Pipe fabricators keep asking us for a set of height-adjustable turning rolls: two free-standing stands that carry a pipe, with one of them turning it slowly so the welder can stay in one position. I'd like us to make 300 sets a year. Factory cost needs to stay near $2,800 a set.

It should take pipe from 60 to 813 mm outside diameter, up to 3.2 t shared evenly between the stands, and it mustn't scratch stainless. With the stands right down, the tops of the wheels should be no higher than 775 mm, and we need at least 270 mm of lift. One person sets the height by hand, and may need to trim it with the pipe on. Floors are rough and out of level. Each stand's feet should fit in 900 x 850 mm, and the whole set should weigh under 230 kg. The motor end gets moved by forklift, with tines 150 x 50 mm. Surface speed should be adjustable from 250 to 1,800 mm/min, with 2.5 kN of pull at the pipe's surface for lopsided work. It has to run from an ordinary 110 V, 15 A single-phase socket, in a shop full of grinding dust.

The welder has both hands on the torch, up to 6 m away, and must still be able to run it forward, reverse it and stop it. A lopsided pipe has to stay put once it's stopped. We have the usual steel fabrication shop: welding, machining, saws, presses, sheet and plate cutting, bending and coating. Outside we can get castings, forgings, mouldings, gears, grinding, plating, rubber and catalogue drive parts.

---

## What the pipe does to the stands

Half of 3.2 t is 15.7 kN a stand. Real pipes don't share evenly, so I design for 17.8 kN, 13% more. I also allow a tenth of that as a push along the pipe at full lift.

With the pipe bearing 30° from the upright, each wheel carries 8.9 / cos 30° = 10.3 kN and pushes its carrier outward with 8.9 × tan 30° = 5.1 kN. A 152 mm wheel needs 2.5 kN × 0.076 m = 190 N m for the pull; I rate the drive at 226 N m, or 2.97 kN.

## Layout choices

| Question | Chosen | Alternative | Why it loses |
|---|---|---|---|
| Lifting | Two screws, 668 mm apart | One central screw | A pipe landing on one outer wheel with half the stand's load gives 7.85 kN × 276 mm = 2.17 kN m, or 905 MPa on a 29 mm thread root |
| Pipe range | Wheels slide, 176 to 552 mm apart | Fixed wheels | At 552 mm a 60 mm pipe falls through the 400 mm gap; at 176 mm an 813 mm pipe bears only 10.5° from the upright and can roll off |
| Traction | One driven wheel | Two on the stand | Needs a second drive, or a chain across sliding carriers; the cost aim rules it out |
| Reducer | Below the wheel, through a spur pair | On the wheel's shaft | It would see 226 N m against its 160, and its top corner would hit a 60 mm pipe |

Each carrier slides on the beam's rails and is pinned in one of five holes, 47 mm apart. The 16 mm pin works in double shear: 5.1 kN / 402 mm² = 13 MPa.

## Lifting without wasting height

Each screw sinks into its hollow post, so the lift costs little lowered height. A hand-turned nut on the post raises the screw; the beam stops the screw from turning. Wheel tops run from 701 to 1,006 mm.

Tr36 x 6 has a lead angle of atan(6 / (π × 33)) = 3.3°, so greased steel holds by friction. Trimming under load takes 8,900 N × 16.5 mm × tan(3.3° + 5.9°) = 24 N m, or about 150 N on the 158 mm star arm. A needle thrust bearing keeps collar friction out of that.

On the driver stand a 158 mm arm would pass the motor by about 5 mm, or 3 mm with the beam askew, and could pinch fingers; with the beam well askew it could meet the hood. The stars there have 100 mm arms, which pass the motor by about 60 mm and clear the hood in every position. A bare arm would take 24 N m / 0.1 m = 240 N, so a slip-on lever gives back the 158 mm reach. It is 140 mm of 40 x 20 x 2 tube, kept in the manual canister.

The push along the pipe sizes the screw: 890 N × 606 mm = 540 N m at the top of the guide, or 225 MPa on the root. Lean from guide play adds to it; I estimate 315 MPa. That calls for heat-treated 42CrMo4.

On a sloping floor one jack may run 152 mm ahead. The pins' span then grows by √(668² + 152²) − 668 = 17 mm, so the beam has round holes at one jack and slots with 18 mm outward travel at the other. The feet rock on M16 bolts.

Rocking alone would leave one foot in the air on a twisted floor. So an M16 screw runs through the foot tube beside each pad, in a welded nut, and can be wound 38 mm below the pad and locked. At worst it carries 7.1 kN / 157 mm² = 45 MPa, and the push along the pipe adds about 105 MPa in bending. On screws alone the stance narrows to 410 mm, which still bears a push of 205 / 1,044 = 20% of the load against the 10% I allow.

## A beam that is also a slideway

Two 6 mm plates, 125 mm deep and 106 mm apart, leave room for carriers and screw eyes between them. With the wheels innermost, 8.9 kN × 246 mm = 2.2 kN m gives about 103 MPa in the section through a pin hole, counting only the 115 mm of plate under the rail. A 16 x 10 bar lies in each plate's top edge, welded from below, so no seam lies in the carriers' way.

## Turning slowly, clear of the pipe

A 1,725 rpm motor drives through 3.33:1 helical, 60:1 worm and 19:38 spur stages, 400:1 in all. The tread runs at 1,725 / 400 × π × 152 = 2,059 mm/min. An inverter covers 6 to 60 Hz. It makes three-phase from the single-phase socket, so a plain 0.37 kW motor will do, given a brake. Without one, a badly unbalanced pipe could creep under vibration, though the worm locks at rest, and would run on a little after a power cut. A pull of 2.5 kN asks 190 / 400 = 0.48 N m at the motor before losses; its spring-applied brake holds 4 N m. The inverter's relay releases the brake, and a stop or a power cut sets it.

The spur pair halves the worm's torque to 113 N m before losses and drops the reducer 85.5 mm. The gear case's top corners lie 70 mm from the axle, 6 mm inside the tread circle.

Two hold-to-run pedals on a 7.62 m cable leave the welder's hands free. The latching stop on the control box is a red 40 mm mushroom, as a flush button is hard to find in a hurry. It is out of the distant welder's reach, so a second one comes in the box, on a 7.62 m cable that plugs into the pendant socket and opens the same two channels. Filtered air blown through the control box is meant to keep grinding dust out.

## Materials and processes at 300 sets

Patterns and dies for large parts would weigh on the cost aim, so the structure is cut plate and stock tube, welded.

| Pieces | Material | Process and what it asks |
|---|---|---|
| Beam plates, carrier plates | S355 | Laser; flat outlines, holes cut with them |
| Gussets, fork cheeks, stars | S235 | Laser, welded |
| Posts | S355 cold-drawn tube | Sawn; the drawn 40.3 mm bore is the guide, so no boring |
| Foot tubes; cross tubes | S355; S235 | Sawn, holed or coped; closed cross tubes are vented |
| Height screws | 42CrMo4 | Turned and screw-cut, with runout at the thread's top |
| Bushes, sleeves | CuSn12 | Turned |
| Spur gears | C45 | Turned, hobbed, broached, teeth hardened |
| Drive shaft | 42CrMo4 | Turned, milled, ground between centres |
| Hood and its rib | Aluminium 5052-H32 | Punched and folded; laser |
| Control box | DC01 | Laser, folded, welded |
| Pedal guard | S235 | Laser, folded, welded |
| Lid gasket | Foam | Die cut |

Bought: polyurethane-treaded wheels, reducers, motor, inverter, bearings, detent pins, pedals, switches and fasteners. Polyurethane protects stainless, and stock wheels need no tooling.

## Order of assembly

1. Weld bases, beams and carriers; pass a 40 mm plug down each post; coat with bores and levelling nuts masked. Fit the feet and, with low-strength thread locker, the levelling screws and their locknuts.
2. Press and pin the eye on each screw. From below, add nut, thrust bearing, cap and bush, then pin on the sleeve that makes the top stop. Lower the jack into its post.
3. Set the beam over the eyes and screw in its pins. Drop in the idler carriers and pin them.
4. Build the drive carrier, set it in the beam and hook its keeper under the front rail.
5. Add helical stage, motor, hood and control box; wire, earth and test.

## Check against the brief

| Target | Verdict |
|---|---|
| 3.2 t, evenly shared | To be tested by proof load. At my higher design load the wheels see 10.3 kN of their 10.8 with the pipe bearing at 30°, but 10.9 with an 813 mm pipe on the outermost holes (35°), so that pipe is pinned one hole further in. Missed with a lopsided pipe: even at 3.2 t, the 2.5 kN pull brings the driver stand's idler wheel to 7.85 / cos 30° + 2.5 / sin 60° = 12 kN, and at my load the drive wheel to 8.9 / cos 30° + 2.5 / tan 60° = 11.7. Both need a higher rating, and whether such wheels fit their carriers has to be worked out. Missed at my load also by the front drive bearing: at 30° and full pull it is over its static rating, by estimate 7.9 kN against 7.85, or 8.2 with the push along the pipe. That bearing and its journal must go up one size, and the front cheek must rise at its corners: the larger unit's bolts stand 117 mm apart, not 99, and would leave under 2 mm of plate beside their holes. Its housing, about 80 mm wide, would also come within 1 mm of the runner's top, where the weld lies, so how the runner makes room has to be worked out |
| 60 to 813 mm pipe | Met: only treads touch, with about 6 mm to spare |
| No scratches on stainless | Only polyurethane touches the pipe; to be tested with grinding grit on the treads |
| Wheel tops 775 mm or lower, 270 mm lift | Met: 701 and 305 mm |
| Height set by hand, trimmed under load | About 150 N worked, up to 217 N estimated; to be tested |
| Rough, sloping floors | Slope across a stand to be tested: the levelling screws can stand the posts upright up to 38 mm in 668, or 3.3°, and the beam can be levelled before loading with up to 152 mm between jacks, but on a steeper floor the posts lean and the load bends the height screws. The buyer has to say how steep the floors get, and the screws must be worked out for that lean. Twisted floors met on paper: a levelling screw makes up 38 mm at any foot, which puts the wheel tops at 701 + 38 = 739 mm at most |
| Feet in 900 x 850 mm | Met: 792 x 768 mm |
| Under 230 kg | Met on paper: 180 kg specified for the stands, nearer 205 kg by my tally with the foot switch, second stop and lever; weigh the first set |
| Tines 150 x 50 mm | Met: pockets 196.8 x 69.8 mm inside |
| 250 to 1,800 mm/min | Met: 206 to 2,059 |
| 2.5 kN pull | Torque gives 2.97 kN; grip to be tested |
| 110 V, 15 A | Met: the inverter draws 8 A at most, and the brake 0.2 A |
| Grinding dust | To be tested |
| Hands-free control at 6 m | Met: with the beam fully up, the 7.62 m cable still leaves about 6.8 m along the floor; letting go of the pedal stops the pipe |
| Lopsided pipe stays put | To be tested: the worm locks at rest, and the brake holds 4 N m where a pull of 2.5 kN asks 0.48, but the driven tread must grip too: with 7.85 / cos 30° − 2.5 / tan 60° = 7.6 kN on it, that pull asks a friction of 0.33 |
| $2,800 | Not costed, and the parts list must be priced at 300 sets before release; one driven wheel, welded plate, as-drawn posts and stock drives serve it |

Weak spots:

- Until the brake's hold and the tread's grip are proved, badly unbalanced work needs a counterweight.
- The slip-on lever reaches about 200 mm from the screw, and can meet the motor or the hood. The manual says to work it on the side away from the motor, and to take it off afterwards. Without it, trimming the driver stand could take 217 N × 158 / 100 = 343 N at the upper estimate.
- Nothing stops one jack from being wound past the slot's limit, at about 156 mm. That can bend the screws under a pipe, so a stop must block the stars before then; how has to be worked out.
- The pipe must be lowered gently between the wheels; its whole weight on one wheel exceeds the rating. Turning rolls are commonly loaded so, and the wheels needn't be rated for it; the manual and the rating plate say that the crane carries the pipe until it bears on both wheels of each stand.
- With the bridging cap on the pendant socket the drive runs without its second stop, and the distant welder has only the pedals. The manual says to plug the second stop in for any work out of reach of the control box.

The model that follows lacks the larger front drive bearing, the driver stand's stronger wheels and a stop against winding one jack too far, and all three hold up its release. The lever and the second stop come loose with the set and aren't drawn.

design.py (build123d, millimetres) builds the pieces and their assembly, and ends with product, the parts list, where each made piece names the folder of its shop programs. Its other words: bodies: what moves as one, the first standing still; joins: how the copies of a body hold; joints: a tree, each at 0 in the pose drawn; stops: copies that meet at the end of a range; loops: pins that close a linkage; couples: gears, screws, belts and cables; followers: pushed along until they touch; springs: their two ends; order: each copy with the way it comes from, and how far; show: about six seconds of the product at work; carries: the load of its use; yearly: how many are made in a year; spec: the ratings, loads, sizes and flows of such a product; drives: what moves each axis; tools: tool points with their payload; harnesses: wires and cables with their ends, holds and runs, cut to length. Part 1 of 4:

FILE: design.py
"""Height-adjustable pipe turning rolls, 4 ton set: an idler stand, a driver stand and a foot switch."""

import math

from build123d import *


PLATE, THICK_PLATE = 6, 10
EDGE, LEAD_IN, CENTRE_DEPTH = 0.5, 1, 4  # chamfers and 60 degree centre holes of turned pieces
SET_SCREW_L, SET_SCREW_EDGE = 8, 0.6
CLEARANCE = {3: 3.4, 4: 4.5, 5: 5.5, 6: 6.6, 8: 9, 10: 11}  # ISO 273 holes for screws
LOAD, TORQUE, WEDGE = 17800, 226, 30  # N on each stand, N m at the drive wheel, degrees from the upright at which the pipe bears on each wheel

# Base
DRIVER_Y = 806
POST_X, POST_D, POST_WALL, POST_TOP = 334, 48.3, 4, 376
FOOT_TUBE, FOOT_WALL, FOOT_L, FOOT_UNDER = 63.5, 6.35, 540, 19
FOOT_Z, FOOT_TOP = FOOT_UNDER + FOOT_TUBE / 2, FOOT_UNDER + FOOT_TUBE
POST_Z, POST_BORE = FOOT_UNDER - PLATE, POST_D - 2 * POST_WALL  # the post is welded into both walls of the foot tube
POST_HOLE, VENT_D = POST_D + 0.2, 4  # the post is cold-drawn tube, EN 10305-1, whose outside and bore hold 0.2 as drawn
FORK_Y, FORK_BACK, FORK_NOSE, FORK_CROWN = 322, 100, 60, 50
FORK_NECK, FORK_BLEND, FORK_BAR_H = 42, 20, 30
FOOT_BOLT, FOOT_HOLE = 16, 16.5
LEVEL_Y, LEVEL_L, LEVEL_NUT, LEVEL_GAP = 205, 150, 14.8, 5  # M16 levelling screws through the foot tubes, drawn wound up, clear of the floor
PAD, PAD_R, LUG_R, LUG_BASE, LUG_X = 124, 12, 32, 84, 28
GUSSET_OUT, GUSSET_H, GUSSET_ARCH, GUSSET_TOE, GUSSET_TOP, GUSSET_R = 155, 126, 68, 10, 26, 25
CROSS, CROSS_WALL, UPPER_Z, LOWER_Z = 31.75, 3.2, 345, 132
CROSS_L, COPE_X = 2 * POST_X - 40, POST_X + (POST_HOLE - POST_D) / 2
POCKET_W, POCKET_H, POCKET_L, POCKET_WALL, POCKET_Z = 203.2, 76.2, 204, 3.2, 166
POCKET_X = POST_X - POST_D / 2 - POCKET_W / 2
TIE, TIE_Y, TIE_Z = 25.4, 87, 175
LOOP_ROD, LOOP_L, LOOP_W, LOOP_R, LOOP_IN, LOOP_Z = 10, 140, 62, 18, 38, 355
LOOP_GAP, LOOP_TAB_IN, LOOP_TAB_ROOT, LOOP_TAB_W = 1, 4, 56, 96
CANISTER_D, CANISTER_L, CANISTER_CAP, CANISTER_Y = 56, 330, 115, -51
CANISTER_BOLTS, CANISTER_BOLT, CANISTER_TAB = (-120, 30), 6, 5
RIVET_HOLE, RIVET_HEAD, RIVET_HEAD_H, RIVET_NECK, RIVET_COLLAR, RIVET_L, RIVET_THREAD = 9, 13, 1.5, 7.2, 12, 12, 6.5  # its rivet nuts as set
CANISTER_Z = UPPER_Z - CROSS / 2 - RIVET_HEAD_H

# Jack: ISO 2904 Tr36 x 6
STROKE, IDLER_LIFT, DRIVER_LIFT = 305, 0, 12
SCREW_D, SCREW_PITCH, SCREW_ROOT, FLANK_ANGLE, FLANK_PLAY = 36, 6, 29, 30, 0.2  # at full lift it bears a tenth of the load along the pipe
NUT_BORE, NUT_ROOT = SCREW_D - SCREW_PITCH, SCREW_D + 1
SCREW_Z, SCREW_COLLAR, SPIGOT_D, SCREW_END, RELIEF = 8, 35, 28, 1, 10
SPIGOT_FIT, SPIGOT_FILLET, SOCKET_EDGE = SPIGOT_D + 0.03, 1, 1.5  # pressed right through the eye and pinned, it keeps the beam upright
THRUST_D, THRUST_BORE, THRUST_WASHER, THRUST_CAGE = 60, 40, 1, 3  # AXK 4060 between two AS 4060, centred on the guide bush
THRUST_T = THRUST_CAGE + 2 * THRUST_WASHER
CAP_D, CAP_SKIRT, CAP_FLOOR, CAP_RIM, CAP_SCREW, CAP_SCREW_Z = 68, 15, 6, 15, 6, -9
CAP_BORE, CAP_SEAT, CAP_RECESS = THRUST_BORE + 0.05, 49.5, THRUST_D + 0.6  # the bush centres the cap, whose skirt clears the coated post
BUSH_D, BUSH_SPIGOT, BUSH_BORE = POST_BORE - 0.4, THRUST_BORE - 0.03, SCREW_D + 0.1  # it slips into the post as drawn and welded
BUSH_IN, BUSH_FLANGE_D, BUSH_FLANGE, BUSH_LEAD = 29, 48, 3, (0.4, 2)
BUSH_TOP, CAP_Z = BUSH_FLANGE + CAP_FLOOR + THRUST_T - 0.2, POST_TOP + BUSH_FLANGE
SLEEVE_D, SLEEVE_L, SLEEVE_PIN = POST_BORE - 0.4, POST_TOP - BUSH_IN - SCREW_Z - STROKE, 6
SLEEVE_PINS = (9, 23)  # they take the star's full pull at the top stop
SLEEVE_BORE = SPIGOT_D + 0.05
SPOT_DEPTH, DRILL_SLOPE = 1.5, math.tan(math.radians(31))  # the cap's screws seat in drilled spots, so the base hangs safely from the beam
SPOT_D, SPOT_Z, CAP_SCREW_L = CLEARANCE[CAP_SCREW], CAP_Z + CAP_SCREW_Z - POST_Z, 12
SPOT_SEAT = POST_D / 2 - SPOT_DEPTH - ((SPOT_D - CAP_SCREW) / 2 + SET_SCREW_EDGE) * DRILL_SLOPE
NUT_AF, NUT_PILOT_D, NUT_PILOT, NUT_HEX, NUT_NECK = 60, 59.5, 10.5, 16.5, 50
NUT_POCKET = 42  # it clears the screw's collar, so the eye comes down on the nut's neck
DOG_D, DOG_L, DOG_Z, DOG_PLAY, GROOVE_D = 4, 3, 4.8, 0.3, 54  # two dog-point screws in the cap keep the nut from climbing
GROOVE_Z = [DOG_Z + s * (DOG_D / 2 + DOG_PLAY) for s in (-1, 1)]
NIPPLE_D, NIPPLE_L, NIPPLE_Z = 6, 5.5, 16.5
NUT_Z = CAP_Z + CAP_FLOOR + THRUST_T
STAR_R, STAR_ROOT, STAR_TIP, STAR_BLEND, STAR_CORNER, STAR_BORE = 158, 58, 22, 30, 6, NUT_NECK + 0.3
STAR_TURNS = (21, 53, 19, 40)
SHORT_STAR_R = 100  # the driver's stars clear its motor and hood

# Beam, lowered
BEAM_Z, BEAM_H, BEAM_GAP = 447, 125, 106
BEAM_TOP, BEAM_SIDE = BEAM_Z + BEAM_H, BEAM_GAP / 2 + PLATE
GRIP_X, GRIP_D, GRIP_WALL, NOSE_R, HEEL_X = 438, 26.9, 4, 22, 380
WEB_X, WEB_H, WEB_HOLE, MIDDLE_HOLE = 361, 102, 54, 50
END_WEB_H, WEB_HOLE_DROP = 76, 5  # the eye passes under an end web as the beam tilts
RAIL, RAIL_R, RAIL_WELD = 10, 1.5, 4  # it lies on the plate's edge, and its one fillet under its overhang, so the slideway has no seam
RAIL_L, RAIL_W = 2 * WEB_X + PLATE, PLATE + RAIL
WINDOW_X, WINDOW_LOW, WINDOW_TIP, WINDOW_TOP, WINDOW_R = 378, 26, (424, 86), 414, 5
PIVOT_Z, PIVOT_D, PIVOT_HOLE, PIVOT_THREAD, EYE = 468, 24, 24.5, 16, 40
SLOT_IN, SLOT_OUT = 2, 18  # the left pivot floats: either jack runs its whole stroke with the other at half
BEAM_TILT = math.degrees(math.atan2(STROKE / 2, 2 * POST_X))
EYE_L, EYE_R = BEAM_GAP - 1, 2
PIVOT_HEAD, PIVOT_HEAD_H, PIVOT_HEAD_R, PIVOT_FLATS = 42, 10, 3, 38
DOME_D, DOME_H, DOME_R, DOME_FLATS, DOME_COLLAR = 39, 27, 4, 36, 9  # the rear pin's head
PIVOT_WASHER_D, PIVOT_WASHER_BORE, PIVOT_WASHER, PIVOT_PLAY = 44, 25, 4, 0.25
PIVOT_PITCH, PIVOT_RELIEF, PIVOT_NECK, PIVOT_POINT, PIVOT_END = 2, 4, 13, 1.5, 24
PIVOT_JOURNAL, PIVOT_SEAT = PIVOT_D - 0.04, 10  # each pin is tightened on its shoulder in the eye, and leaves the plates free
PIVOT_Y = BEAM_SIDE + PIVOT_PLAY + PIVOT_WASHER
PIVOT_SHANK = PIVOT_Y - EYE_L / 2 + PIVOT_SEAT
PIVOT_L = PIVOT_SHANK + PIVOT_END
HOLE_D, HOLE_Z, HOLE_FIRST, HOLE_PITCH, HOLES = 17, 533, 43, 47, 5  # in the first, a carrier clears the middle web's welds
TAG_W, TAG_H, TAG_T, TAG_R, TAG_X, TAG_Z, TAG_SCREWS, TAG_SCREW = 76, 46, 0.8, 3, -292, 522, 64, 3
TAG_HOLES = [(TAG_X + s * TAG_SCREWS / 2, TAG_Z - BEAM_Z) for s in (-1, 1)]

# Carriers, from the wheel's axis
AXLE_Z, PIN_OFFSET, CARRIER_L = 625, 45, 160
CARRIER_TRAVEL = (HOLES - 1) * HOLE_PITCH
WHEEL_X = HOLE_FIRST + CARRIER_TRAVEL + PIN_OFFSET
CARRIER_RANGE = [WHEEL_X + (CARRIER_L + PLATE) / 2 - WEB_X, WHEEL_X - (CARRIER_L + PLATE) / 2]  # inward, from web to web
CARRIER_SIDE, CARRIER_LOW, SHOULDER, CHEEK_EAVE, PEAK_R, END_T = 51, -117, -23, -20, 32, 5
DECK, PIN_Z = BEAM_TOP - AXLE_Z, HOLE_Z - AXLE_Z
RUNNER_W, RUNNER_T = 16, 12
WHEEL_D, WHEEL_W, CORE_D, RIM_D, HUB_D, HUB_W, CORE_WEB = 152, 76, 130, 114, 68, 80, 12  # stock 6 x 3 in wheels
CORE_DRAFT, CORE_FILLET, IDLER_EDGE, DRIVE_EDGE = 2, 6, 4, 1.5
AXLE_D, CLIP_WIRE, CLIP_AT = 20, 4, 2 * CARRIER_SIDE + 2.5
AXLE_HEAD, AXLE_HEAD_H, AXLE_L, AXLE_EDGE, CLIP_HOLE = 28, 6, CLIP_AT + 9.5, 1.5, CLIP_WIRE + 0.5
AXLE_SHANK, AXLE_HOLE = AXLE_D - 0.04, AXLE_D + 0.3
AXLE_FLAT, AXLE_FLAT_AT = 8.3, 2 * CARRIER_SIDE - PLATE - 1  # keeps the axle from turning
BEARING_D, BEARING_W, BEARING_RACE, HUB_BORE = 52, 15, 30.2, 45  # an idler comes with two 6304 and the sleeve between them
SPACER_D, SPACER_BORE, SPACER_L, BEARING_GAP = 28, AXLE_D + 0.25, 4.5, HUB_W - 2 * BEARING_W
PIN_D, PIN_GRIP, PIN_L, PIN_PULL, PIN_TURNS = 16, 117.5, 143, 174, (42, 48, -6, -8)
PIN_TANG = 18  # inside its handle
BALL_D, BALL_PROUD = 6, 1.8  # the sprung ball lies against the far edge of the beam's hole
BALL_SPRING_D, BALL_SPRING_BORE, BALL_SPRING_L = 5.6, 4, 10.5
BALL_BORE, BALL_POCKET = BALL_D + 0.04, BALL_SPRING_L + math.sqrt(BALL_D ** 2 - BALL_SPRING_BORE ** 2) / 2
BALL_AT = (0, (PIN_D - BALL_D) / 2 + BALL_PROUD, -PIN_GRIP - BALL_D / 2)

# Drive carrier
CASE_T, CASE_SHOULDER = 8, -31
CASE_X, CASE_Y = CARRIER_L / 2 - CASE_T, 128  # inner faces of the gear case's ends and outer plate
CASE_LOW, CASE_RIM, CASE_STEP, STEP_R, STRADDLE_TOP, STRADDLE_R = -128, 2, CARRIER_SIDE - PLATE, 20, DECK + 8, 9.5  # edges and inside corners of its ends
YOKE_W, YOKE_ROOT, YOKE_TIP, YOKE_R = 25, 24, 4, 10  # the runner's width, and the arms that brace the ends
CASE_TOP, CASE_FLAT, CASE_EAVE, CASE_R, GUARD_T, GUARD_LOW = 64, 29, 4, 6, 2, -33
FRONT_EAVE, FRONT_PEAK = -8, (24, 34)
GUARD_SCREW, GUARD_HOLE, GUARD_SCREWS, GUARD_SCREW_Z = 6, 7, (76, 110), -22
LINER_T, CHEEK_LINER, CHEEK_LINER_X = 1, (14, 56), 66  # PTFE only guides the overhung carrier sideways; its steel runners carry the load
LIP_Y, LIP_T, LIP_W, LIP_H, LIP_BAND, LIP_R = BEAM_SIDE + RAIL + 2, 8, 25, 48, 28, 4
PAN_W, PAN_SCREW, PAN_SCREWS, PAN_THREAD = CASE_Y - LIP_Y - 2, 4, (84, 116), 9  # the gear case's floor comes off for cleaning
PAN_HOLES = [(s * (CASE_X + CASE_T / 2), y) for s in (-1, 1) for y in PAN_SCREWS]
PLATE_LOW, GREASE_AT = -160, (38, 42)  # the reducer plate's lower edge; its nipple greases the wheel gear's teeth
KEEPER_H, KEEPER_SCREW, KEEPER_PLAY = 20, 8, 0.5  # it hooks under the front rail, against the motor's overhang
KEEPER_X, KEEPER_Z = (CARRIER_L - LIP_W) / 2, DECK - RAIL - KEEPER_PLAY - KEEPER_H / 2
UNIT_L, UNIT_W, UNIT_BOLTS, UNIT_HOLE, UNIT_FLANGE, UNIT_HUB = 124, 68, 99, 11.5, 15, 27  # two-bolt flange bearing unit, size 205
UNIT_BOSS, UNIT_EDGE, UNIT_NIPPLE_TURN, DRIVE_BOLT = (63, 57), 2, 70, 10
INSERT_D, INSERT_W, INSERT_Z, INSERT_RACE, INSERT_L, INSERT_SHORT = 52, 17, 16, 33.7, 34.1, 14.3  # its UC205 insert lines itself up
INSERT_END, GRUB_D, GRUB_PITCH, GRUB_L, GRUB_END, GRUB_TURNS = INSERT_Z - INSERT_SHORT, 6, 0.75, 5, 5, (-100, 20)
UNIT_H, INNER_SHOULDER, FRONT_HOLE = INSERT_END + INSERT_L, 30, 46
COVER_D, COVER_SEAT, COVER_H, COVER_T, COVER_R = 50, UNIT_HUB - 2, 13, 0.8, 10
JOURNAL_D, WHEEL_SEAT, GEAR_SEAT, SHAFT_FILLET, SHAFT_HOLE = 25, 40, 45, 1, 56
MODULE, PINION_TEETH, GEAR_TEETH, BACKLASH, ROOT_FILLET, GEAR_W, GEAR_Y = 3, 19, 38, 0.15, 1, 36, 126
GEAR_HUB_D, GEAR_L, PINION_HUB_D, PINION_L = 68, 66, 44, 50
GEAR_CENTRES, SPUR_RATIO = MODULE * (PINION_TEETH + GEAR_TEETH) / 2, GEAR_TEETH / PINION_TEETH
GEAR_KEY_Y, GEAR_FILLET, GEAR_SCREW, GEAR_SCREW_Z = GEAR_Y - GEAR_L / 2, 2, 6, (GEAR_W + PINION_L) / 2
WHEEL_KEY_L, GEAR_KEY_L = 63, 63
KEYWAY_R, KEY_EDGE = 0.5, 0.4
KEYS = {11: (4, 4, 2.5, 1.8), 25: (8, 7, 4, 3.3), 40: (12, 8, 5, 3.3), 45: (14, 9, 5.5, 3.8)}  # DIN 6885: width, height, depth in shaft and hub

C_FLANGE, C_PILOT, C_PILOT_H, C_CIRCLE, C_FLANGE_T = 165, 114.3, 3.2, 149.2, 10
C_SHAFT, C_SHAFT_L, C_KEY, C_BOLT, C_PITCH = 15.875, 52, 4.76, 9.525, 25.4 / 16
REDUCER_FACE = CASE_Y + THICK_PLATE
REDUCER_L, REDUCER_W, REDUCER_UP, REDUCER_DOWN, REDUCER_MID = 126, 96, 56, 104, 85
REDUCER_FLANGE, REDUCER_BOLTS = (152, 100, 10), (124, 72)
REDUCER_PILOT = 80  # the pinion passes its hole, and so comes off with the reducer
WORM_CENTRES, WORM_D, QUILL_D, INPUT_X, WORM_CAP = 63, 23, 32, 104, (72, 6)
OIL_PLUG_D, OIL_PLUG_L = 10, 8
STAGE_L, STAGE_D, STAGE_BODY, STAGE_WAIST, STAGE_NECK = 110, 150, 50, 128, 84
STAGE_CENTRES, STAGE_LEAN = 63, 15  # the motor hangs below and behind the worm, outside the stars' sweep at every hole
STAGE_INPUT = Vector(0, STAGE_CENTRES, -STAGE_L).rotate(Axis.Z, STAGE_LEAN)
MOTOR_L, MOTOR_D, MOTOR_SCREW, MOTOR_SCREW_L = 256, 142, 4, 6  # its brake lies between rotor and fan
COWL_D, COWL_L, COWL_R, COWL_T, FLUTE_W, COWL_SCREW_Z = 152, 70, 19, 1.2, 16, 58
GRILLE_R, GRILLE_PITCH, GRILLE_SLOT, GRILLE_SPOKE = 52, 7, 4.5, 3
TERMINAL_BOX, TERMINAL_AT = (44, 70, 70), (92, 0, -63)
MOTOR_GLAND = (TERMINAL_AT[0] + 6, 0, TERMINAL_AT[2] + TERMINAL_BOX[2] / 2 + 22)
NAMEPLATE_W, NAMEPLATE_L, NAMEPLATE_T, NAMEPLATE_Z = 56, 90, 0.5, -84
MOTOR_RPM, STAGE_RATIO, WORM_RATIO = 1725, 10 / 3, 60  # the worm's lead of 4.3 degrees locks at rest

# Hood and control box: x across, y up, z toward the front, from the top of the hood's back
HOOD_X, HOOD_Y, HOOD_Z, HOOD_LEAN = 175, REDUCER_FACE + REDUCER_MID, 103, 15  # its low corner passes behind the star
HOOD_W, HOOD_H, HOOD_D = 194, 258, 150
HOOD_T, HOOD_BEND = 4, 5  # the sheet bears a pull on the handle that slides the drive carrier
TREAD_PITCH, TREAD_L, TREAD_W, TREAD_H = 33, 22, 4.5, 1.2  # the bars keep clear of the brake's die
HANDLE_ROD, HANDLE_W, HANDLE_H, HANDLE_R, HANDLE_AT = 12, 140, 56, 24, 68
BRACKET_W, BRACKET_T, BRACKET_R, BRACKET_BOLTS, BRACKET_BOLT, BRACKET_THREAD = 30, 12, 4, 72, 8, 16  # along the outer edge of the reducer's top
RIB_TOP, RIB_SEAT, RIB_TOE = -96, 22, 5  # one rib of the same plate, welded to the bracket and to the middle of the hood's back
RIB_LOW, RIB_HEEL = -240, 56  # it runs on down between hood and reducer
HOOD_MIDDLE = -(HOOD_H + HOOD_T) / 2
HOOD_STUDS = [(i * 1.5 * TREAD_PITCH, HOOD_MIDDLE + j * 2 * TREAD_PITCH) for i in (-1, 1) for j in (-1, 1)]  # inside the back, between the bars
HOOD_STUD, HOOD_STUD_L, HOOD_STUD_FLANGE, HOOD_STUD_HOLE = 6, 10, (7.5, 1), 8  # ISO 13918 PT
BOX_W, BOX_H, BOX_D, BOX_T, BOX_Y = 176, 250, 134, 1.5, -131  # filtered air blows through it and keeps grinding dust out
FAN_W, FAN_T, FAN_FLANGE, FAN_BORE, FAN_HUB, FAN_STRUT, FAN_BLADES, FAN_AT = 60, 25, 4, 57, 31, 3, 7, (52, 98)  # in the box's floor
FAN_PITCH, FAN_HOLE, FAN_R, FAN_SCREW, FAN_SCREW_L, FAN_SCREW_HEAD = 50, 4.3, 4, 5, 10, 8
FILTER_BASE, FILTER_MAT, FILTER_WALL, FILTER_WINDOW, FILTER_BAR = 3, 4, 1.5, 12, 1.5
VENT, VENT_PITCH, VENTS, VENT_Y = (30, 3), 7, 15, 98  # outlets high in both sides, behind the hood's flanks
FRAME_W, LID_R, GASKET_T, GASKET_FITTED = 16, 3, 3, 2
LID_SCREWS = [(i * (BOX_W - FRAME_W) / 2, j * (BOX_H - FRAME_W) / 2) for i in (-1, 0, 1) for j in (-1, 0, 1) if i or j]
STUD_HOLE, CLINCH_HOLE, GLAND_HOLE, POT_HOLE, FUSE_HOLE, SOCKET_HOLE, PENDANT_HOLE = 4, 5.4, 20.4, 8.3, 12.3, 16.2, 24.3
INVERTER, INVERTER_HOLES, INVERTER_AT, STANDOFF_D, STANDOFF_L = (72, 143, 122), (60, 131), (-33, 20), 7.1, 12
BLOCK, BLOCK_HOLES, BLOCK_PITCH, BLOCK_AT, FIXING_T = (24, 28, 18), 36, 11, (46, -20), 3  # the cord's terminal block
EARTH_AT, LID_EARTH_AT, EARTH_RING, EARTH_WASHER, EARTH_NUT = (22, 44), (64, -36), 1, 0.5, 3.2
TIE_MOUNT_AT, LID_TIE_AT, CABLE_TIE_AT, TIE_MOUNT_H = (BOX_W / 2 - BOX_T, 50, 26), (-12, -62), (0, REDUCER_MID + 32, -REDUCER_DOWN), 4.5
GLAND_D, GLANDS = 20, ((20, 46), (-21, 56))  # mains and motor: x and z in the box's floor
STOP_AT, POT_AT, SWITCH_AT, FUSE_AT, SOCKET_AT, PENDANT_AT = (42, 74), (42, 24), (42, -16), (42, -50), (42, -80), (-48, -86)
STOP_D, STOP_HOLE, STOP_BEZEL, STOP_BUTTON, STOP_TRAVEL = 22, 22.3, (29.5, 11), 22.5, 4  # latching mushroom button, IEC 60947-5-5
STOP_HEAD, STOP_HEAD_H, STOP_HEAD_R = 40, 12, 6
STOP_NECK, STOP_DEPTH, STOP_BLOCK, STOP_FLOOR = 13, 47, (10, 38), 1
SWITCH_CUT, SWITCH_TABS, SWITCH_DEPTH, TAB_L = (22, 28.5), (11, 14), 17, 8
POT_FLAT, KNOB_SCREW_Z = 1.5, 14
POT_DEPTH, FUSE_DEPTH, FUSE_TABS, SOCKET_DEPTH, PENDANT_DEPTH = 10, 26, 7, 9, 12
MAINS_D, PEDAL_CABLE_D, BOOT_L, PLUG_L = 9, 7, 84, 54
CORD_TURNS, CORD_AT, CORD_PITCH = 4, HANDLE_AT + (HANDLE_ROD + MAINS_D) / 2, MAINS_D + 0.5
COIL_LOOPS, COIL_TWIST, COIL_FAN = (650, 615, 630, 650), 12, 4
COIL_CROWN, COIL_FLANK = [(24, 30), (66, 22), (100, 5)], [(114, -24), (118, -70), (114, -135)]
COIL_SAG = [(108, -205), (102, -268), (76, -314), (28, -338)]
TIED_AT, TIED_SLOPE, EDGE_SLOPE, BAND_Y, BAND_OUT, BAND_LEAN = 30, 26, 42, -200, 14, 16  # where the coil bears on handle and hood
FLOOR_TURNS, FLOOR_LAYER, FLOOR_COIL, PEDAL_CABLE_L = 7, 4, (172, 126), 7620

# Foot switch
SWITCH_X, SWITCH_Y = 755, 1143
SHIELD_W, SHIELD_D, SHIELD_H, SHIELD_T, SHIELD_R = 260, 148, 156, 3, 9  # it lies flat on the floor, so its cable can't slip under it
SHIELD_SEAM, PEDAL_SCREWS, PEDAL_SCREW, PEDAL_SCREW_L, PEDAL_SCREW_HEAD, PEDAL_THREAD = 32, (150, 80), 4, 10, 8.96, 9  # ISO 10642, flush below
PEDAL_W, PEDAL_L, PEDAL_PITCH, PEDAL_Y, PEDAL_Z, PEDAL_SWING = 96, 100, 104, 30, 38, 8
PEDAL_BASE_W, PEDAL_GLAND = PEDAL_PITCH + PEDAL_W + 8, (0, PEDAL_Y + 56, 30)

FOOTED = (Align.CENTER, Align.CENTER, Align.MIN)
HUNG = (Align.CENTER, Align.CENTER, Align.MAX)
SIDES = (-1, 1)


def rod(d, z0, z1, mode=Mode.ADD):
    """A round length on the z axis of the part in hand."""
    add(Solid.make_cylinder(d / 2, z1 - z0, Plane.XY.offset(z0)), mode=mode)


def mirrored(half):
    """An outline from its right half."""
    return [*half, *[(-x, y) for x, y in reversed(half)]]


def grid(across, along):
    return [(i * across / 2, j * along / 2) for i in SIDES for j in SIDES]


def rims(part, *diameters):
    """The round edges of these diameters."""
    return part.edges().filter_by(GeomType.CIRCLE).filter_by(lambda edge: any(math.isclose(2 * edge.radius, d) for d in diameters))


def mouth(d, z, way, edge):
    """Chamfers the mouth of a bore on the z axis, which opens up (1) or down (-1)."""
    add(Solid.make_cone(d / 2 + edge, d / 2, edge, Plane((0, 0, z), (1, 1, 0), (0, 0, -way))), mode=Mode.SUBTRACT)


def ring(outer, bore, length, edge=0):
    with BuildPart() as part:
        Cylinder(outer / 2, length, align=FOOTED)
        Hole(bore / 2)
        if edge:
            chamfer(rims(part, outer, bore), edge)
    return part.part


def strip(length, width, thickness, holes=(), hole_d=0):
    with BuildPart() as part:
        Box(length, width, thickness)
        if holes:
            with Locations(*holes):
                Hole(hole_d / 2)
    return part.part


def box_tube(width, height, wall, length):
    """Hollow section along y."""
    with BuildPart() as tube:
        with BuildSketch(Plane.XZ):
            RectangleRounded(width, height, 1.5 * wall)
            RectangleRounded(width - 2 * wall, height - 2 * wall, 0.5 * wall, mode=Mode.SUBTRACT)
        extrude(amount=length / 2, both=True)
    return tube.part


def folded(outside, thickness, radius):
    """The section of a sheet whose outside runs anticlockwise through these corners."""
    points = [Vector(p) for p in outside]
    normals = [Vector(0, 0, 1).cross(b - a).normalized() for a, b in zip(points, points[1:])]
    pairs = zip([normals[0], *normals], [*normals, normals[-1]])
    inside = [p + (a + b) * (thickness / (1 + a.dot(b))) for p, (a, b) in zip(points, pairs)]
    with BuildSketch() as section:
        Polygon(*points, *reversed(inside), align=None)
        for corners, r in ((points, radius + thickness), (inside, radius)):
            fillet([section.vertices().sort_by_distance(p)[0] for p in corners[1:-1]], r)
    return section.sketch


# Base

def make_foot_tube():
    with BuildPart() as tube:
        add(box_tube(FOOT_TUBE, FOOT_TUBE, FOOT_WALL, FOOT_L))
        with Locations((0, -LEVEL_Y), (0, LEVEL_Y)):
            Hole(FOOT_HOLE / 2)
        Hole(POST_HOLE / 2)
    return tube.part


def make_fork_cheek():
    half = FOOT_TUBE / 2
    with BuildPart() as cheek:
        with BuildSketch() as outline:
            with BuildLine():
                Polyline((-FORK_NECK, half), (-FORK_BACK, half), (-FORK_BACK, -half), (FORK_NOSE, -half), (FORK_NOSE, FORK_CROWN - FORK_NOSE))
                ThreePointArc((FORK_NOSE, FORK_CROWN - FORK_NOSE), (0, FORK_CROWN), (-FORK_NECK, half))
            make_face()
            fillet(outline.vertices().sort_by_distance((-FORK_NECK, half, 0))[0], FORK_BLEND)
            Circle(FOOT_HOLE / 2, mode=Mode.SUBTRACT)
        extrude(amount=PLATE / 2, both=True)
    return cheek.part


def make_fork_bar():
    return strip(FOOT_TUBE, FORK_BAR_H, PLATE)


def make_foot_pad():
    with BuildPart() as pad:
        with BuildSketch():
            RectangleRounded(PAD, PAD, PAD_R)
        extrude(amount=PLATE / 2, both=True)
    return pad.part


def peak(x, y, radius):
    """Where the line from (x, y), on the right, touches the top of a circle about the origin."""
    angle = math.atan2(y, x) + math.acos(radius / math.hypot(x, y))
    return radius * math.cos(angle), radius * math.sin(angle)


def make_foot_lug():
    sole = PLATE - FOOT_Z
    x, y = peak(LUG_BASE / 2, sole, LUG_R)
    with BuildPart() as lug:
        with BuildSketch():
            with BuildLine():
                Polyline((-x, y), (-LUG_BASE / 2, sole), (LUG_BASE / 2, sole), (x, y))
                ThreePointArc((x, y), (0, LUG_R), (-x, y))
            make_face()
            Circle(FOOT_HOLE / 2, mode=Mode.SUBTRACT)
        extrude(amount=PLATE / 2, both=True)
    return lug.part


def make_post():
    with BuildPart() as post:
        rod(POST_D, 0, POST_TOP - POST_Z)
        Hole(POST_BORE / 2)
        with Locations(*[Plane((0, s * (POST_D / 2 - SPOT_DEPTH), SPOT_Z), z_dir=(0, s, 0)) for s in SIDES]):
            Cone(0, SPOT_D / 2, SPOT_D / 2 * DRILL_SLOPE, align=HUNG, mode=Mode.SUBTRACT)
            rod(SPOT_D, 0, POST_WALL, Mode.SUBTRACT)
    return post.part


def make_gusset():
    reach = GUSSET_OUT - POST_D / 2
    with BuildPart() as gusset:
        with BuildSketch() as outline:
            Polygon((0, 0), (reach, 0), (reach, GUSSET_TOE), (GUSSET_TOP, GUSSET_H), (0, GUSSET_H), align=None)
            fillet(outline.vertices().sort_by_distance((GUSSET_TOP, GUSSET_H, 0))[0], GUSSET_R)
            Circle(GUSSET_ARCH, mode=Mode.SUBTRACT)
        extrude(amount=THICK_PLATE / 2, both=True)
    return gusset.part


def make_cross_tube(bolts=()):
    with BuildPart() as tube:
        add(box_tube(CROSS, CROSS, CROSS_WALL, CROSS_L), rotation=(0, 0, 90))
        with Locations((-COPE_X, 0), (COPE_X, 0)):  # coped to the posts
            Hole(POST_HOLE / 2)
        for x in bolts:  # for rivet nuts, in the lower wall
            with Locations((x, 0)):
                rod(RIVET_HOLE, -CROSS, 0, Mode.SUBTRACT)
        if not bolts:
            rod(VENT_D, -CROSS, 0, Mode.SUBTRACT)  # vent for welding
    return tube.part


def make_canister_tube():
    return make_cross_tube(CANISTER_BOLTS)


def make_fork_pocket():
    return box_tube(POCKET_W, POCKET_H, POCKET_WALL, POCKET_L)


def make_pocket_tie():
    with BuildPart() as tie:
        add(box_tube(TIE, TIE, CROSS_WALL, 2 * POCKET_X - POCKET_W))
        rod(VENT_D, -TIE, 0, Mode.SUBTRACT)  # vent for welding
    return tie.part


def bent_rod(d, corners, radius):
    """It sets out along y."""
    with BuildPart() as part:
        with BuildLine() as path:
            FilletPolyline(*corners, radius=radius)
        with BuildSketch(Plane(corners[0], z_dir=(0, 1, 0))):
            Circle(d / 2)
        sweep(path=path.line)
    return part.part


LOOP_CORNERS = [(0, LOOP_GAP / 2), (0, LOOP_L / 2), (LOOP_W, LOOP_L / 2), (LOOP_W, -LOOP_L / 2), (0, -LOOP_L / 2), (0, -LOOP_GAP / 2)]


def make_loop():
    return bent_rod(LOOP_ROD, LOOP_CORNERS, LOOP_R)


def make_loop_tab():
    edge = LOOP_IN - LOOP_ROD / 2
    with BuildPart() as tab:
        with BuildSketch():
            Polygon((LOOP_TAB_IN, -LOOP_TAB_ROOT / 2), (edge, -LOOP_TAB_W / 2), (edge, LOOP_TAB_W / 2), (LOOP_TAB_IN, LOOP_TAB_ROOT / 2), align=None)
            Circle(POST_D / 2, mode=Mode.SUBTRACT)
        extrude(amount=PLATE / 2, both=True)
    return tab.part


def make_canister():
    with BuildPart() as canister:
        Cylinder(CANISTER_D / 2, CANISTER_L, rotation=(0, 90, 0))
        fillet(canister.edges().filter_by(GeomType.CIRCLE).sort_by(Axis.X)[0], 4)
        with Locations(*[(x, -CANISTER_Y, 0) for x in CANISTER_BOLTS]):
            with Locations((0, -9)):
                Box(24, 42, CANISTER_TAB, align=HUNG)
            Hole(CLEARANCE[CANISTER_BOLT] / 2)
        with Locations((2.5, 0, 0)):
            Cylinder(CANISTER_D / 2 - 2.5, CANISTER_L, rotation=(0, 90, 0), mode=Mode.SUBTRACT)
    return canister.part


def make_canister_cap():
    with BuildPart() as cap:
        Cone(CANISTER_D / 2 + 6, CANISTER_D / 2 + 1.5, CANISTER_CAP, align=HUNG)
        rod(CANISTER_D + 7, -8, 3)
        fillet(cap.edges().sort_by(Axis.Z)[-1], 2.5)
        rod(CANISTER_D, -CANISTER_CAP, 0, Mode.SUBTRACT)
    return cap.part


# Jack

SCREW_L, NUT_H = PIVOT_Z - EYE / 2 - SCREW_Z, PIVOT_Z - EYE / 2 - NUT_Z
THREAD_TOP, NUT_THREAD = SCREW_L - 2 * RELIEF, NUT_H - RELIEF
NIPPLE_PLANE = Plane((0, NUT_AF / 2, NIPPLE_Z), z_dir=(0, 1, 0))


def gap_width(r, opens):
    """Of the thread's gap at a radius; it opens outward (1) or inward (-1)."""
    return SCREW_PITCH / 2 + FLANK_PLAY + opens * (2 * r - SCREW_D + SCREW_PITCH / 2) * math.tan(math.radians(FLANK_ANGLE / 2))


def thread_gap(inner, outer, opens):
    """One turn of the thread's gap between two radii."""
    def half(r):
        return gap_width(r, opens) / 2

    with BuildPart() as gap:
        with BuildLine() as helix:
            Helix(SCREW_PITCH, SCREW_PITCH, inner)
        with BuildSketch(Plane.XZ):
            Polygon((inner, -half(inner)), (outer, -half(outer)), (outer, half(outer)), (inner, half(inner)), align=None)
        sweep(path=helix.line, is_frenet=True)
    return gap.part


def make_height_screw():
    gap = thread_gap(SCREW_ROOT / 2, SCREW_D / 2 + 0.5, 1)
    starts = [NUT_Z - SCREW_Z + k * SCREW_PITCH for k in range(-64, 10)]
    with BuildPart() as screw:
        rod(SPIGOT_D, SCREW_END, SCREW_L - RELIEF)
        rod(SCREW_COLLAR, SCREW_L - RELIEF, SCREW_L)  # the eye sits on this collar
        rod(SPIGOT_FIT, SCREW_L, SCREW_L + EYE)
        ends = screw.edges().filter_by(GeomType.CIRCLE).sort_by(Axis.Z)
        chamfer([ends[0], ends[-1]], LEAD_IN)
        fillet(rims(screw, SPIGOT_FIT).sort_by(Axis.Z)[0], SPIGOT_FILLET)
        with Locations((0, 0, SLEEVE_L)):
            Cylinder(SCREW_D / 2, THREAD_TOP - SLEEVE_L, rotation=(0, 0, 45), align=FOOTED)
        chamfer(rims(screw, SCREW_D).sort_by(Axis.Z)[0], 2 * LEAD_IN)
        with Locations(*[(0, 0, z) for z in starts if SLEEVE_L - 1.5 * SCREW_PITCH < z < THREAD_TOP + 2]):
            add(gap, mode=Mode.SUBTRACT)
        with Locations((0, 0, SCREW_L + EYE / 2)):
            Cylinder(SLEEVE_PIN / 2, SCREW_D, rotation=(0, 90, 0), mode=Mode.SUBTRACT)
        with Locations(*[(0, 0, z) for z in SLEEVE_PINS]):
            Cylinder(SLEEVE_PIN / 2, SCREW_D, rotation=(90, 0, 0), mode=Mode.SUBTRACT)
    return screw.part


def make_screw_eye():
    with BuildPart() as eye:
        with BuildSketch(Plane.XZ):
            RectangleRounded(EYE, EYE, EYE_R)
            Circle(PIVOT_THREAD / 2, mode=Mode.SUBTRACT)  # M16 from both ends
        extrude(amount=EYE_L / 2, both=True)
        with Locations(*[Plane((0, s * EYE_L / 2, 0), z_dir=(0, s, 0)) for s in SIDES]):  # seats of the beam pins
            rod(PIVOT_D, -PIVOT_SEAT, 0, Mode.SUBTRACT)
            mouth(PIVOT_D, 0, 1, EDGE)
        Hole(SPIGOT_D / 2)
        mouth(SPIGOT_D, -EYE / 2, -1, SOCKET_EDGE)
        Cylinder(SLEEVE_PIN / 2, EYE, rotation=(0, 90, 0), mode=Mode.SUBTRACT)
    return eye.part


def make_guide_sleeve():
    with BuildPart() as sleeve:
        add(ring(SLEEVE_D, SLEEVE_BORE, SLEEVE_L, EDGE))
        with Locations(*[(0, 0, z) for z in SLEEVE_PINS]):
            Cylinder(SLEEVE_PIN / 2, POST_D, rotation=(90, 0, 0), mode=Mode.SUBTRACT)
    return sleeve.part


def make_guide_bush():
    """From the post's top. Shallow lead-ins let the thread's crests in."""
    flare, lead = BUSH_LEAD
    with BuildPart() as bush:
        rod(BUSH_D, -BUSH_IN, 0)
        chamfer(bush.edges().sort_by(Axis.Z)[0], EDGE)
        rod(BUSH_FLANGE_D, 0, BUSH_FLANGE)
        rod(BUSH_SPIGOT, BUSH_FLANGE, BUSH_TOP)
        Hole(BUSH_BORE / 2)
        with Locations(Pos(0, 0, -BUSH_IN), Pos(0, 0, BUSH_TOP) * Rot(180, 0, 0)):
            Cone(BUSH_BORE / 2 + flare, BUSH_BORE / 2, lead, align=FOOTED, mode=Mode.SUBTRACT)
    return bush.part


CAP_HOLES = (CAP_SCREW_Z, NUT_Z + DOG_Z - CAP_Z)


def make_post_cap():
    with BuildPart() as cap:
        rod(CAP_D, -CAP_SKIRT, CAP_FLOOR + CAP_RIM)
        chamfer(rims(cap, CAP_D), LEAD_IN)
        Hole(CAP_BORE / 2)
        rod(CAP_SEAT, -CAP_SKIRT, 0, Mode.SUBTRACT)
        rod(CAP_RECESS, CAP_FLOOR, CAP_FLOOR + CAP_RIM, Mode.SUBTRACT)
        for d, z, way in ((CAP_SEAT, -CAP_SKIRT, -1), (CAP_BORE, 0, -1), (CAP_BORE, CAP_FLOOR, 1), (CAP_RECESS, CAP_FLOOR + CAP_RIM, 1)):
            mouth(d, z, way, EDGE)
        with Locations(*[(0, 0, z) for z in CAP_HOLES]):  # four M6
            Cylinder(CAP_SCREW / 2, 2 * CAP_D, rotation=(90, 0, 0), mode=Mode.SUBTRACT)
    return cap.part


def make_thrust_washer():
    return ring(THRUST_D, THRUST_BORE + 0.1, THRUST_WASHER)


def make_thrust_bearing():
    return ring(THRUST_D, THRUST_BORE + 0.1, THRUST_CAGE)


def make_dog_screw():
    """ISO 4028."""
    with BuildPart() as screw:
        add(set_screw(CAP_SCREW, SET_SCREW_L - DOG_L))
        rod(DOG_D, -SET_SCREW_L, DOG_L - SET_SCREW_L)
    return screw.part


def make_height_nut():
    gap = thread_gap(NUT_BORE / 2 - 0.5, NUT_ROOT / 2, -1)
    with BuildPart() as nut:
        rod(NUT_PILOT_D, 0, NUT_PILOT)
        with BuildSketch(Plane.XY.offset(NUT_PILOT)):
            RegularPolygon(NUT_AF / 2, 6, major_radius=False)
        extrude(amount=NUT_HEX)
        rod(NUT_NECK, NUT_PILOT + NUT_HEX, NUT_H)
        ends = nut.edges().sort_by(Axis.Z)
        chamfer([ends[0], ends[-1]], EDGE)
        with Locations((0, 0, GROOVE_Z[0])):
            add(ring(CAP_D, GROOVE_D, GROOVE_Z[1] - GROOVE_Z[0]), mode=Mode.SUBTRACT)
        rod(NUT_POCKET, NUT_THREAD, NUT_H, Mode.SUBTRACT)
        Cylinder(NUT_BORE / 2, NUT_H, rotation=(0, 0, 45), align=FOOTED, mode=Mode.SUBTRACT)
        mouth(NUT_BORE, 0, -1, 2 * LEAD_IN)
        mouth(NUT_BORE, NUT_THREAD, 1, 2 * LEAD_IN)
        with Locations(*[(0, 0, (k - 0.5) * SCREW_PITCH) for k in range(round(NUT_THREAD / SCREW_PITCH) + 1)]):
            add(gap, mode=Mode.SUBTRACT)
        with Locations(NIPPLE_PLANE):  # M6
            rod(NIPPLE_D, -NUT_AF / 2, 0, Mode.SUBTRACT)
    return nut.part


def make_grease_nipple():
    """DIN 71412 A."""
    with BuildPart() as nipple:
        rod(NIPPLE_D, -NIPPLE_L, 0)
        chamfer(nipple.edges().sort_by(Axis.Z)[0], 0.6)
        with BuildSketch():
            RegularPolygon(3.5, 6, major_radius=False, rotation=30)
        extrude(amount=3)
        with BuildSketch(Plane.XZ):
            Polygon((0, 3), (3, 3), (2.45, 4.4), (2.45, 5.8), (3.25, 6.8), (3.25, 7.9), (1.6, 10.5), (0, 10.5), align=None)
        revolve(axis=Axis.Z)
        rod(2.5, -NIPPLE_L, 3, Mode.SUBTRACT)
        rod(2, 10, 10.5, Mode.SUBTRACT)
        with Locations((0, 0, 9.6)):  # the ball that closes it
            Sphere(0.9)
    return nipple.part


def make_star(reach=STAR_R):
    with BuildPart() as star:
        with BuildSketch() as outline:
            with PolarLocations(0, 3):
                Polygon((0, -STAR_ROOT / 2), (reach, -STAR_TIP / 2), (reach, STAR_TIP / 2), (0, STAR_ROOT / 2), align=None)
            fillet(outline.vertices().sort_by_distance((0, 0, 0))[:3], STAR_BLEND)
            fillet(outline.vertices().sort_by_distance((0, 0, 0))[-6:], STAR_CORNER)
            Circle(STAR_BORE / 2, mode=Mode.SUBTRACT)
        extrude(amount=THICK_PLATE / 2, both=True)
    return star.part


def make_short_star():
    return make_star(SHORT_STAR_R)


# Beam

def make_beam_plate(tag_holes=()):
    """From the middle of its lower edge. The rail lies in the notch of its top edge."""
    grip = BEAM_H - NOSE_R
    x, y = peak(HEEL_X - GRIP_X, -grip, NOSE_R)
    with BuildPart() as plate:
        with BuildSketch():
            with BuildLine():
                Polyline((GRIP_X, BEAM_H), (RAIL_L / 2, BEAM_H), (RAIL_L / 2, BEAM_H - RAIL), (0, BEAM_H - RAIL), (0, 0), (HEEL_X, 0), (GRIP_X + x, grip + y))
                ThreePointArc((GRIP_X + x, grip + y), (GRIP_X + NOSE_R, grip), (GRIP_X, BEAM_H))
            make_face()
            with BuildLine():  # window
                FilletPolyline((WINDOW_X, WINDOW_LOW), WINDOW_TIP, (WINDOW_TOP, grip), (WINDOW_X, grip), radius=WINDOW_R, close=True)
            make_face(mode=Mode.SUBTRACT)
            with Locations((GRIP_X, grip), *[(HOLE_FIRST + k * HOLE_PITCH, HOLE_Z - BEAM_Z) for k in range(HOLES)]):
                Circle(HOLE_D / 2, mode=Mode.SUBTRACT)
            mirror(about=Plane.YZ)
            with Locations((POST_X, PIVOT_Z - BEAM_Z)):
                Circle(PIVOT_HOLE / 2, mode=Mode.SUBTRACT)
            with Locations((-POST_X - (SLOT_OUT - SLOT_IN) / 2, PIVOT_Z - BEAM_Z)):
                SlotCenterToCenter(SLOT_IN + SLOT_OUT, PIVOT_HOLE, mode=Mode.SUBTRACT)
            for spot in tag_holes:  # M3
                with Locations(spot):
                    Circle(TAG_SCREW / 2, mode=Mode.SUBTRACT)
        extrude(amount=PLATE / 2, both=True)
    return plate.part


def make_rear_beam_plate():
    return make_beam_plate(TAG_HOLES)


def make_beam_web():
    return strip(BEAM_GAP, END_WEB_H, PLATE, [(0, -WEB_HOLE_DROP)], WEB_HOLE)


def make_middle_web():
    return strip(BEAM_GAP, WEB_H, PLATE, [(0, 0)], MIDDLE_HOLE)


def make_beam_rail():
    with BuildPart() as rail:
        with BuildSketch(Plane.YZ):
            RectangleRounded(RAIL_W, RAIL, RAIL_R)
        extrude(amount=RAIL_L / 2, both=True)
    return rail.part


def make_beam_grip():
    return ring(GRIP_D, GRIP_D - 2 * GRIP_WALL, BEAM_GAP)


def make_rating_plate():
    with BuildPart() as tag:
        with BuildSketch():
            RectangleRounded(TAG_W, TAG_H, TAG_R)
            with GridLocations(TAG_SCREWS, 0, 2, 1):
                Circle(CLEARANCE[TAG_SCREW] / 2, mode=Mode.SUBTRACT)
        extrude(amount=TAG_T / 2, both=True)
    return tag.part


def shoulder_pin(head_d, head_h, head_r, flats, collar=0):
    with BuildPart() as pin:
        rod(head_d, 0, head_h)
        fillet(pin.edges().sort_by(Axis.Z)[-1], head_r)
        rod(PIVOT_JOURNAL, -PIVOT_SHANK, 0)
        chamfer(pin.edges().sort_by(Axis.Z)[0], EDGE)
        rod(PIVOT_NECK, -PIVOT_SHANK - PIVOT_RELIEF, -PIVOT_SHANK)  # thread relief
        rod(PIVOT_THREAD, -PIVOT_L, -PIVOT_SHANK - PIVOT_RELIEF)
        chamfer(pin.edges().sort_by(Axis.Z)[0], PIVOT_POINT)
        with Locations((0, 0, collar)), GridLocations(flats + head_d, 0, 2, 1):  # spanner flats
            Box(head_d, head_d, head_h, align=FOOTED, mode=Mode.SUBTRACT)
    return pin.part


def make_beam_pin():
    return shoulder_pin(PIVOT_HEAD, PIVOT_HEAD_H, PIVOT_HEAD_R, PIVOT_FLATS)


def make_rear_beam_pin():
    return shoulder_pin(DOME_D, DOME_H, DOME_R, DOME_FLATS, DOME_COLLAR)

# Idler carrier

def make_carrier_cheek(flat=False):
    half = CARRIER_L / 2
    x, y = peak(half, CHEEK_EAVE, PEAK_R)
    with BuildPart() as cheek:
        with BuildSketch():
            with BuildLine():
                Polyline((-x, y), (-half, CHEEK_EAVE), (-half, CARRIER_LOW), (half, CARRIER_LOW), (half, CHEEK_EAVE), (x, y))
                ThreePointArc((x, y), (0, PEAK_R), (-x, y))
            make_face()
            Circle(AXLE_HOLE / 2, mode=Mode.SUBTRACT)
            if flat:
                with Locations((0, -AXLE_FLAT - (AXLE_HOLE - AXLE_SHANK) / 2)):
                    Rectangle(AXLE_D, PLATE, align=(Align.CENTER, Align.MAX))
            with Locations((-PIN_OFFSET, PIN_Z), (PIN_OFFSET, PIN_Z)):
                Circle(HOLE_D / 2, mode=Mode.SUBTRACT)
        extrude(amount=PLATE / 2, both=True)
    return cheek.part


def make_rear_carrier_cheek():
    return make_carrier_cheek(flat=True)


def make_carrier_end():
    return strip(2 * (CARRIER_SIDE - PLATE), SHOULDER - CARRIER_LOW, END_T)


def make_runner():
    """Welded to its cheek along the whole top edge and down both ends."""
    return strip(CARRIER_L - 2 * END_T, RUNNER_W, RUNNER_T)


def core_casting():
    """Rim, web and hub, with draft in the recesses."""
    hub, rim, web = HUB_D / 2, RIM_D / 2, CORE_WEB / 2
    side = [(0, HUB_W / 2), (hub, HUB_W / 2), (hub + CORE_DRAFT, web), (rim - CORE_DRAFT, web), (rim, WHEEL_W / 2), (CORE_D / 2, WHEEL_W / 2)]
    with BuildPart() as core:
        with BuildSketch(Plane.XZ) as section:
            Polygon(*[(r, -z) for r, z in side], *reversed(side), align=None)
            fillet(section.vertices().filter_by_position(Axis.Y, -web, web), CORE_FILLET)
        revolve(axis=Axis.Z)
    return core.part


def make_wheel_core():
    with BuildPart() as core:
        add(core_casting())
        Hole(HUB_BORE / 2)
        with Locations(*[(0, 0, s * (HUB_W - BEARING_W) / 2) for s in SIDES]):
            Cylinder(BEARING_D / 2, BEARING_W, mode=Mode.SUBTRACT)
        for s in SIDES:
            mouth(BEARING_D, s * HUB_W / 2, s, EDGE)
    return core.part


def tread(edge):
    with BuildPart() as part:
        Cylinder(WHEEL_D / 2, WHEEL_W)
        fillet(part.edges().filter_by(GeomType.CIRCLE), edge)
        Hole(CORE_D / 2)
    return part.part


def make_idler_tread():
    return tread(IDLER_EDGE)


def make_axle():
    with BuildPart() as axle:
        rod(AXLE_HEAD, 0, AXLE_HEAD_H)
        rod(AXLE_SHANK, -AXLE_L, 0)
        ends = axle.edges().filter_by(GeomType.CIRCLE).sort_by(Axis.Z)
        chamfer([ends[0], ends[-1]], AXLE_EDGE)
        with Locations((0, 0, -CLIP_AT)):
            Cylinder(CLIP_HOLE / 2, 2 * AXLE_D, rotation=(0, 90, 0), mode=Mode.SUBTRACT)
        with Locations((0, -AXLE_FLAT, -AXLE_FLAT_AT)):
            Box(AXLE_D, AXLE_D, 2 * AXLE_D, align=(Align.CENTER, Align.MAX, Align.MAX), mode=Mode.SUBTRACT)
    return axle.part


def make_bearing_sleeve():
    return ring(SPACER_D, SPACER_BORE, BEARING_GAP, EDGE)


def make_wheel_spacer():
    return ring(SPACER_D, SPACER_BORE, SPACER_L, EDGE)


def make_r_clip():
    grip = (AXLE_D + CLIP_WIRE) / 2 + 0.05
    loop, bend, y = 2.4 * CLIP_WIRE, 2 * CLIP_WIRE, 3.2 * CLIP_WIRE
    x = math.sqrt((grip + bend) ** 2 - y ** 2)
    back = -x - math.sqrt((bend + loop) ** 2 - (y - loop) ** 2)
    f, g = loop / (loop + bend), grip / (grip + bend)
    tip = 78 + back - loop - CLIP_WIRE / 2
    with BuildPart() as clip:
        with BuildLine() as wire:
            Line((tip, 0), (back, 0))
            a = TangentArc((back, 0), (back + f * (-x - back), loop + f * (y - loop)), tangent=(-1, 0))
            b = TangentArc(a @ 1, (-g * x, g * y), tangent=a % 1)
            c = TangentArc(b @ 1, (g * x, g * y), tangent=b % 1)
            TangentArc(c @ 1, (x + 0.77 * bend, y - 0.64 * bend), tangent=c % 1)
        with BuildSketch(Plane((tip, 0, 0), z_dir=(-1, 0, 0))):
            Circle(CLIP_WIRE / 2)
        sweep(path=wire.line)
    return clip.part


def make_locating_pin():
    with BuildPart() as pin:
        rod(PIN_D, -PIN_L, PIN_TANG)
        chamfer(pin.edges().sort_by(Axis.Z)[0], 3)
        with Locations(Plane(BALL_AT, z_dir=(0, 1, 0))):  # the pocket's rim is staked over the ball
            rod(BALL_BORE, -BALL_POCKET, 0, Mode.SUBTRACT)
            Sphere(BALL_BORE / 2, mode=Mode.SUBTRACT)
    return pin.part


def make_detent_ball():
    with BuildPart() as ball:
        Sphere(BALL_D / 2)
    return ball.part


def make_pin_handle():
    with BuildPart() as handle:
        with BuildLine(Plane.XZ) as path:
            FilletPolyline((5, 15), (40, 15), (40, 52), (-40, 52), (-40, 15), (-5, 15), radius=18)
        with BuildSketch(Plane((5, 0, 15), z_dir=(1, 0, 0))):
            Circle(3.2)
        sweep(path=path.line)
        Cone(11, 9.5, 24, rotation=(0, 0, 90), align=FOOTED)
        fillet(rims(handle, 19), 3)
        rod(PIN_D, 0, PIN_TANG, Mode.SUBTRACT)
    return handle.part


# Drive carrier

CASE_ROOF = [(CARRIER_L / 2, CASE_EAVE + 1), (CASE_FLAT - 1, CASE_TOP)]
UNIT_HOLES = [(s * UNIT_BOLTS / 2, 0) for s in SIDES]
REDUCER_HOLES = [(x, y - GEAR_CENTRES) for x, y in grid(*REDUCER_BOLTS)]
GUARD_SECTION = mirrored([(CARRIER_L / 2 + GUARD_T, GUARD_LOW), (CARRIER_L / 2 + GUARD_T, CASE_EAVE), (CASE_FLAT, CASE_TOP)])
REAR_SHOULDER = 1 - REDUCER_FACE - INSERT_END  # the front bearing locates the shaft, and the rear one stands 1 off its shoulder
SHAFT_DIAMETERS = [JOURNAL_D - 0.01, INNER_SHOULDER, GEAR_SEAT - 0.02, WHEEL_SEAT + 0.03, INNER_SHOULDER, JOURNAL_D - 0.01]  # h7 journals; the wheel is pressed on
SHAFT_LEVELS = [-REDUCER_FACE - UNIT_H, REAR_SHOULDER, THICK_PLATE / 2 - REDUCER_FACE, -HUB_W / 2, HUB_W / 2 - 1, CARRIER_SIDE + INSERT_END, CARRIER_SIDE + UNIT_H]
SHAFT_STEPS = list(zip(SHAFT_DIAMETERS, SHAFT_LEVELS, SHAFT_LEVELS[1:]))
GRUBS = [Rot(0, 0, turn) * Pos(JOURNAL_D / 2 + GRUB_L, 0, UNIT_H - GRUB_END) * Rot(0, 90, 0) for turn in GRUB_TURNS]
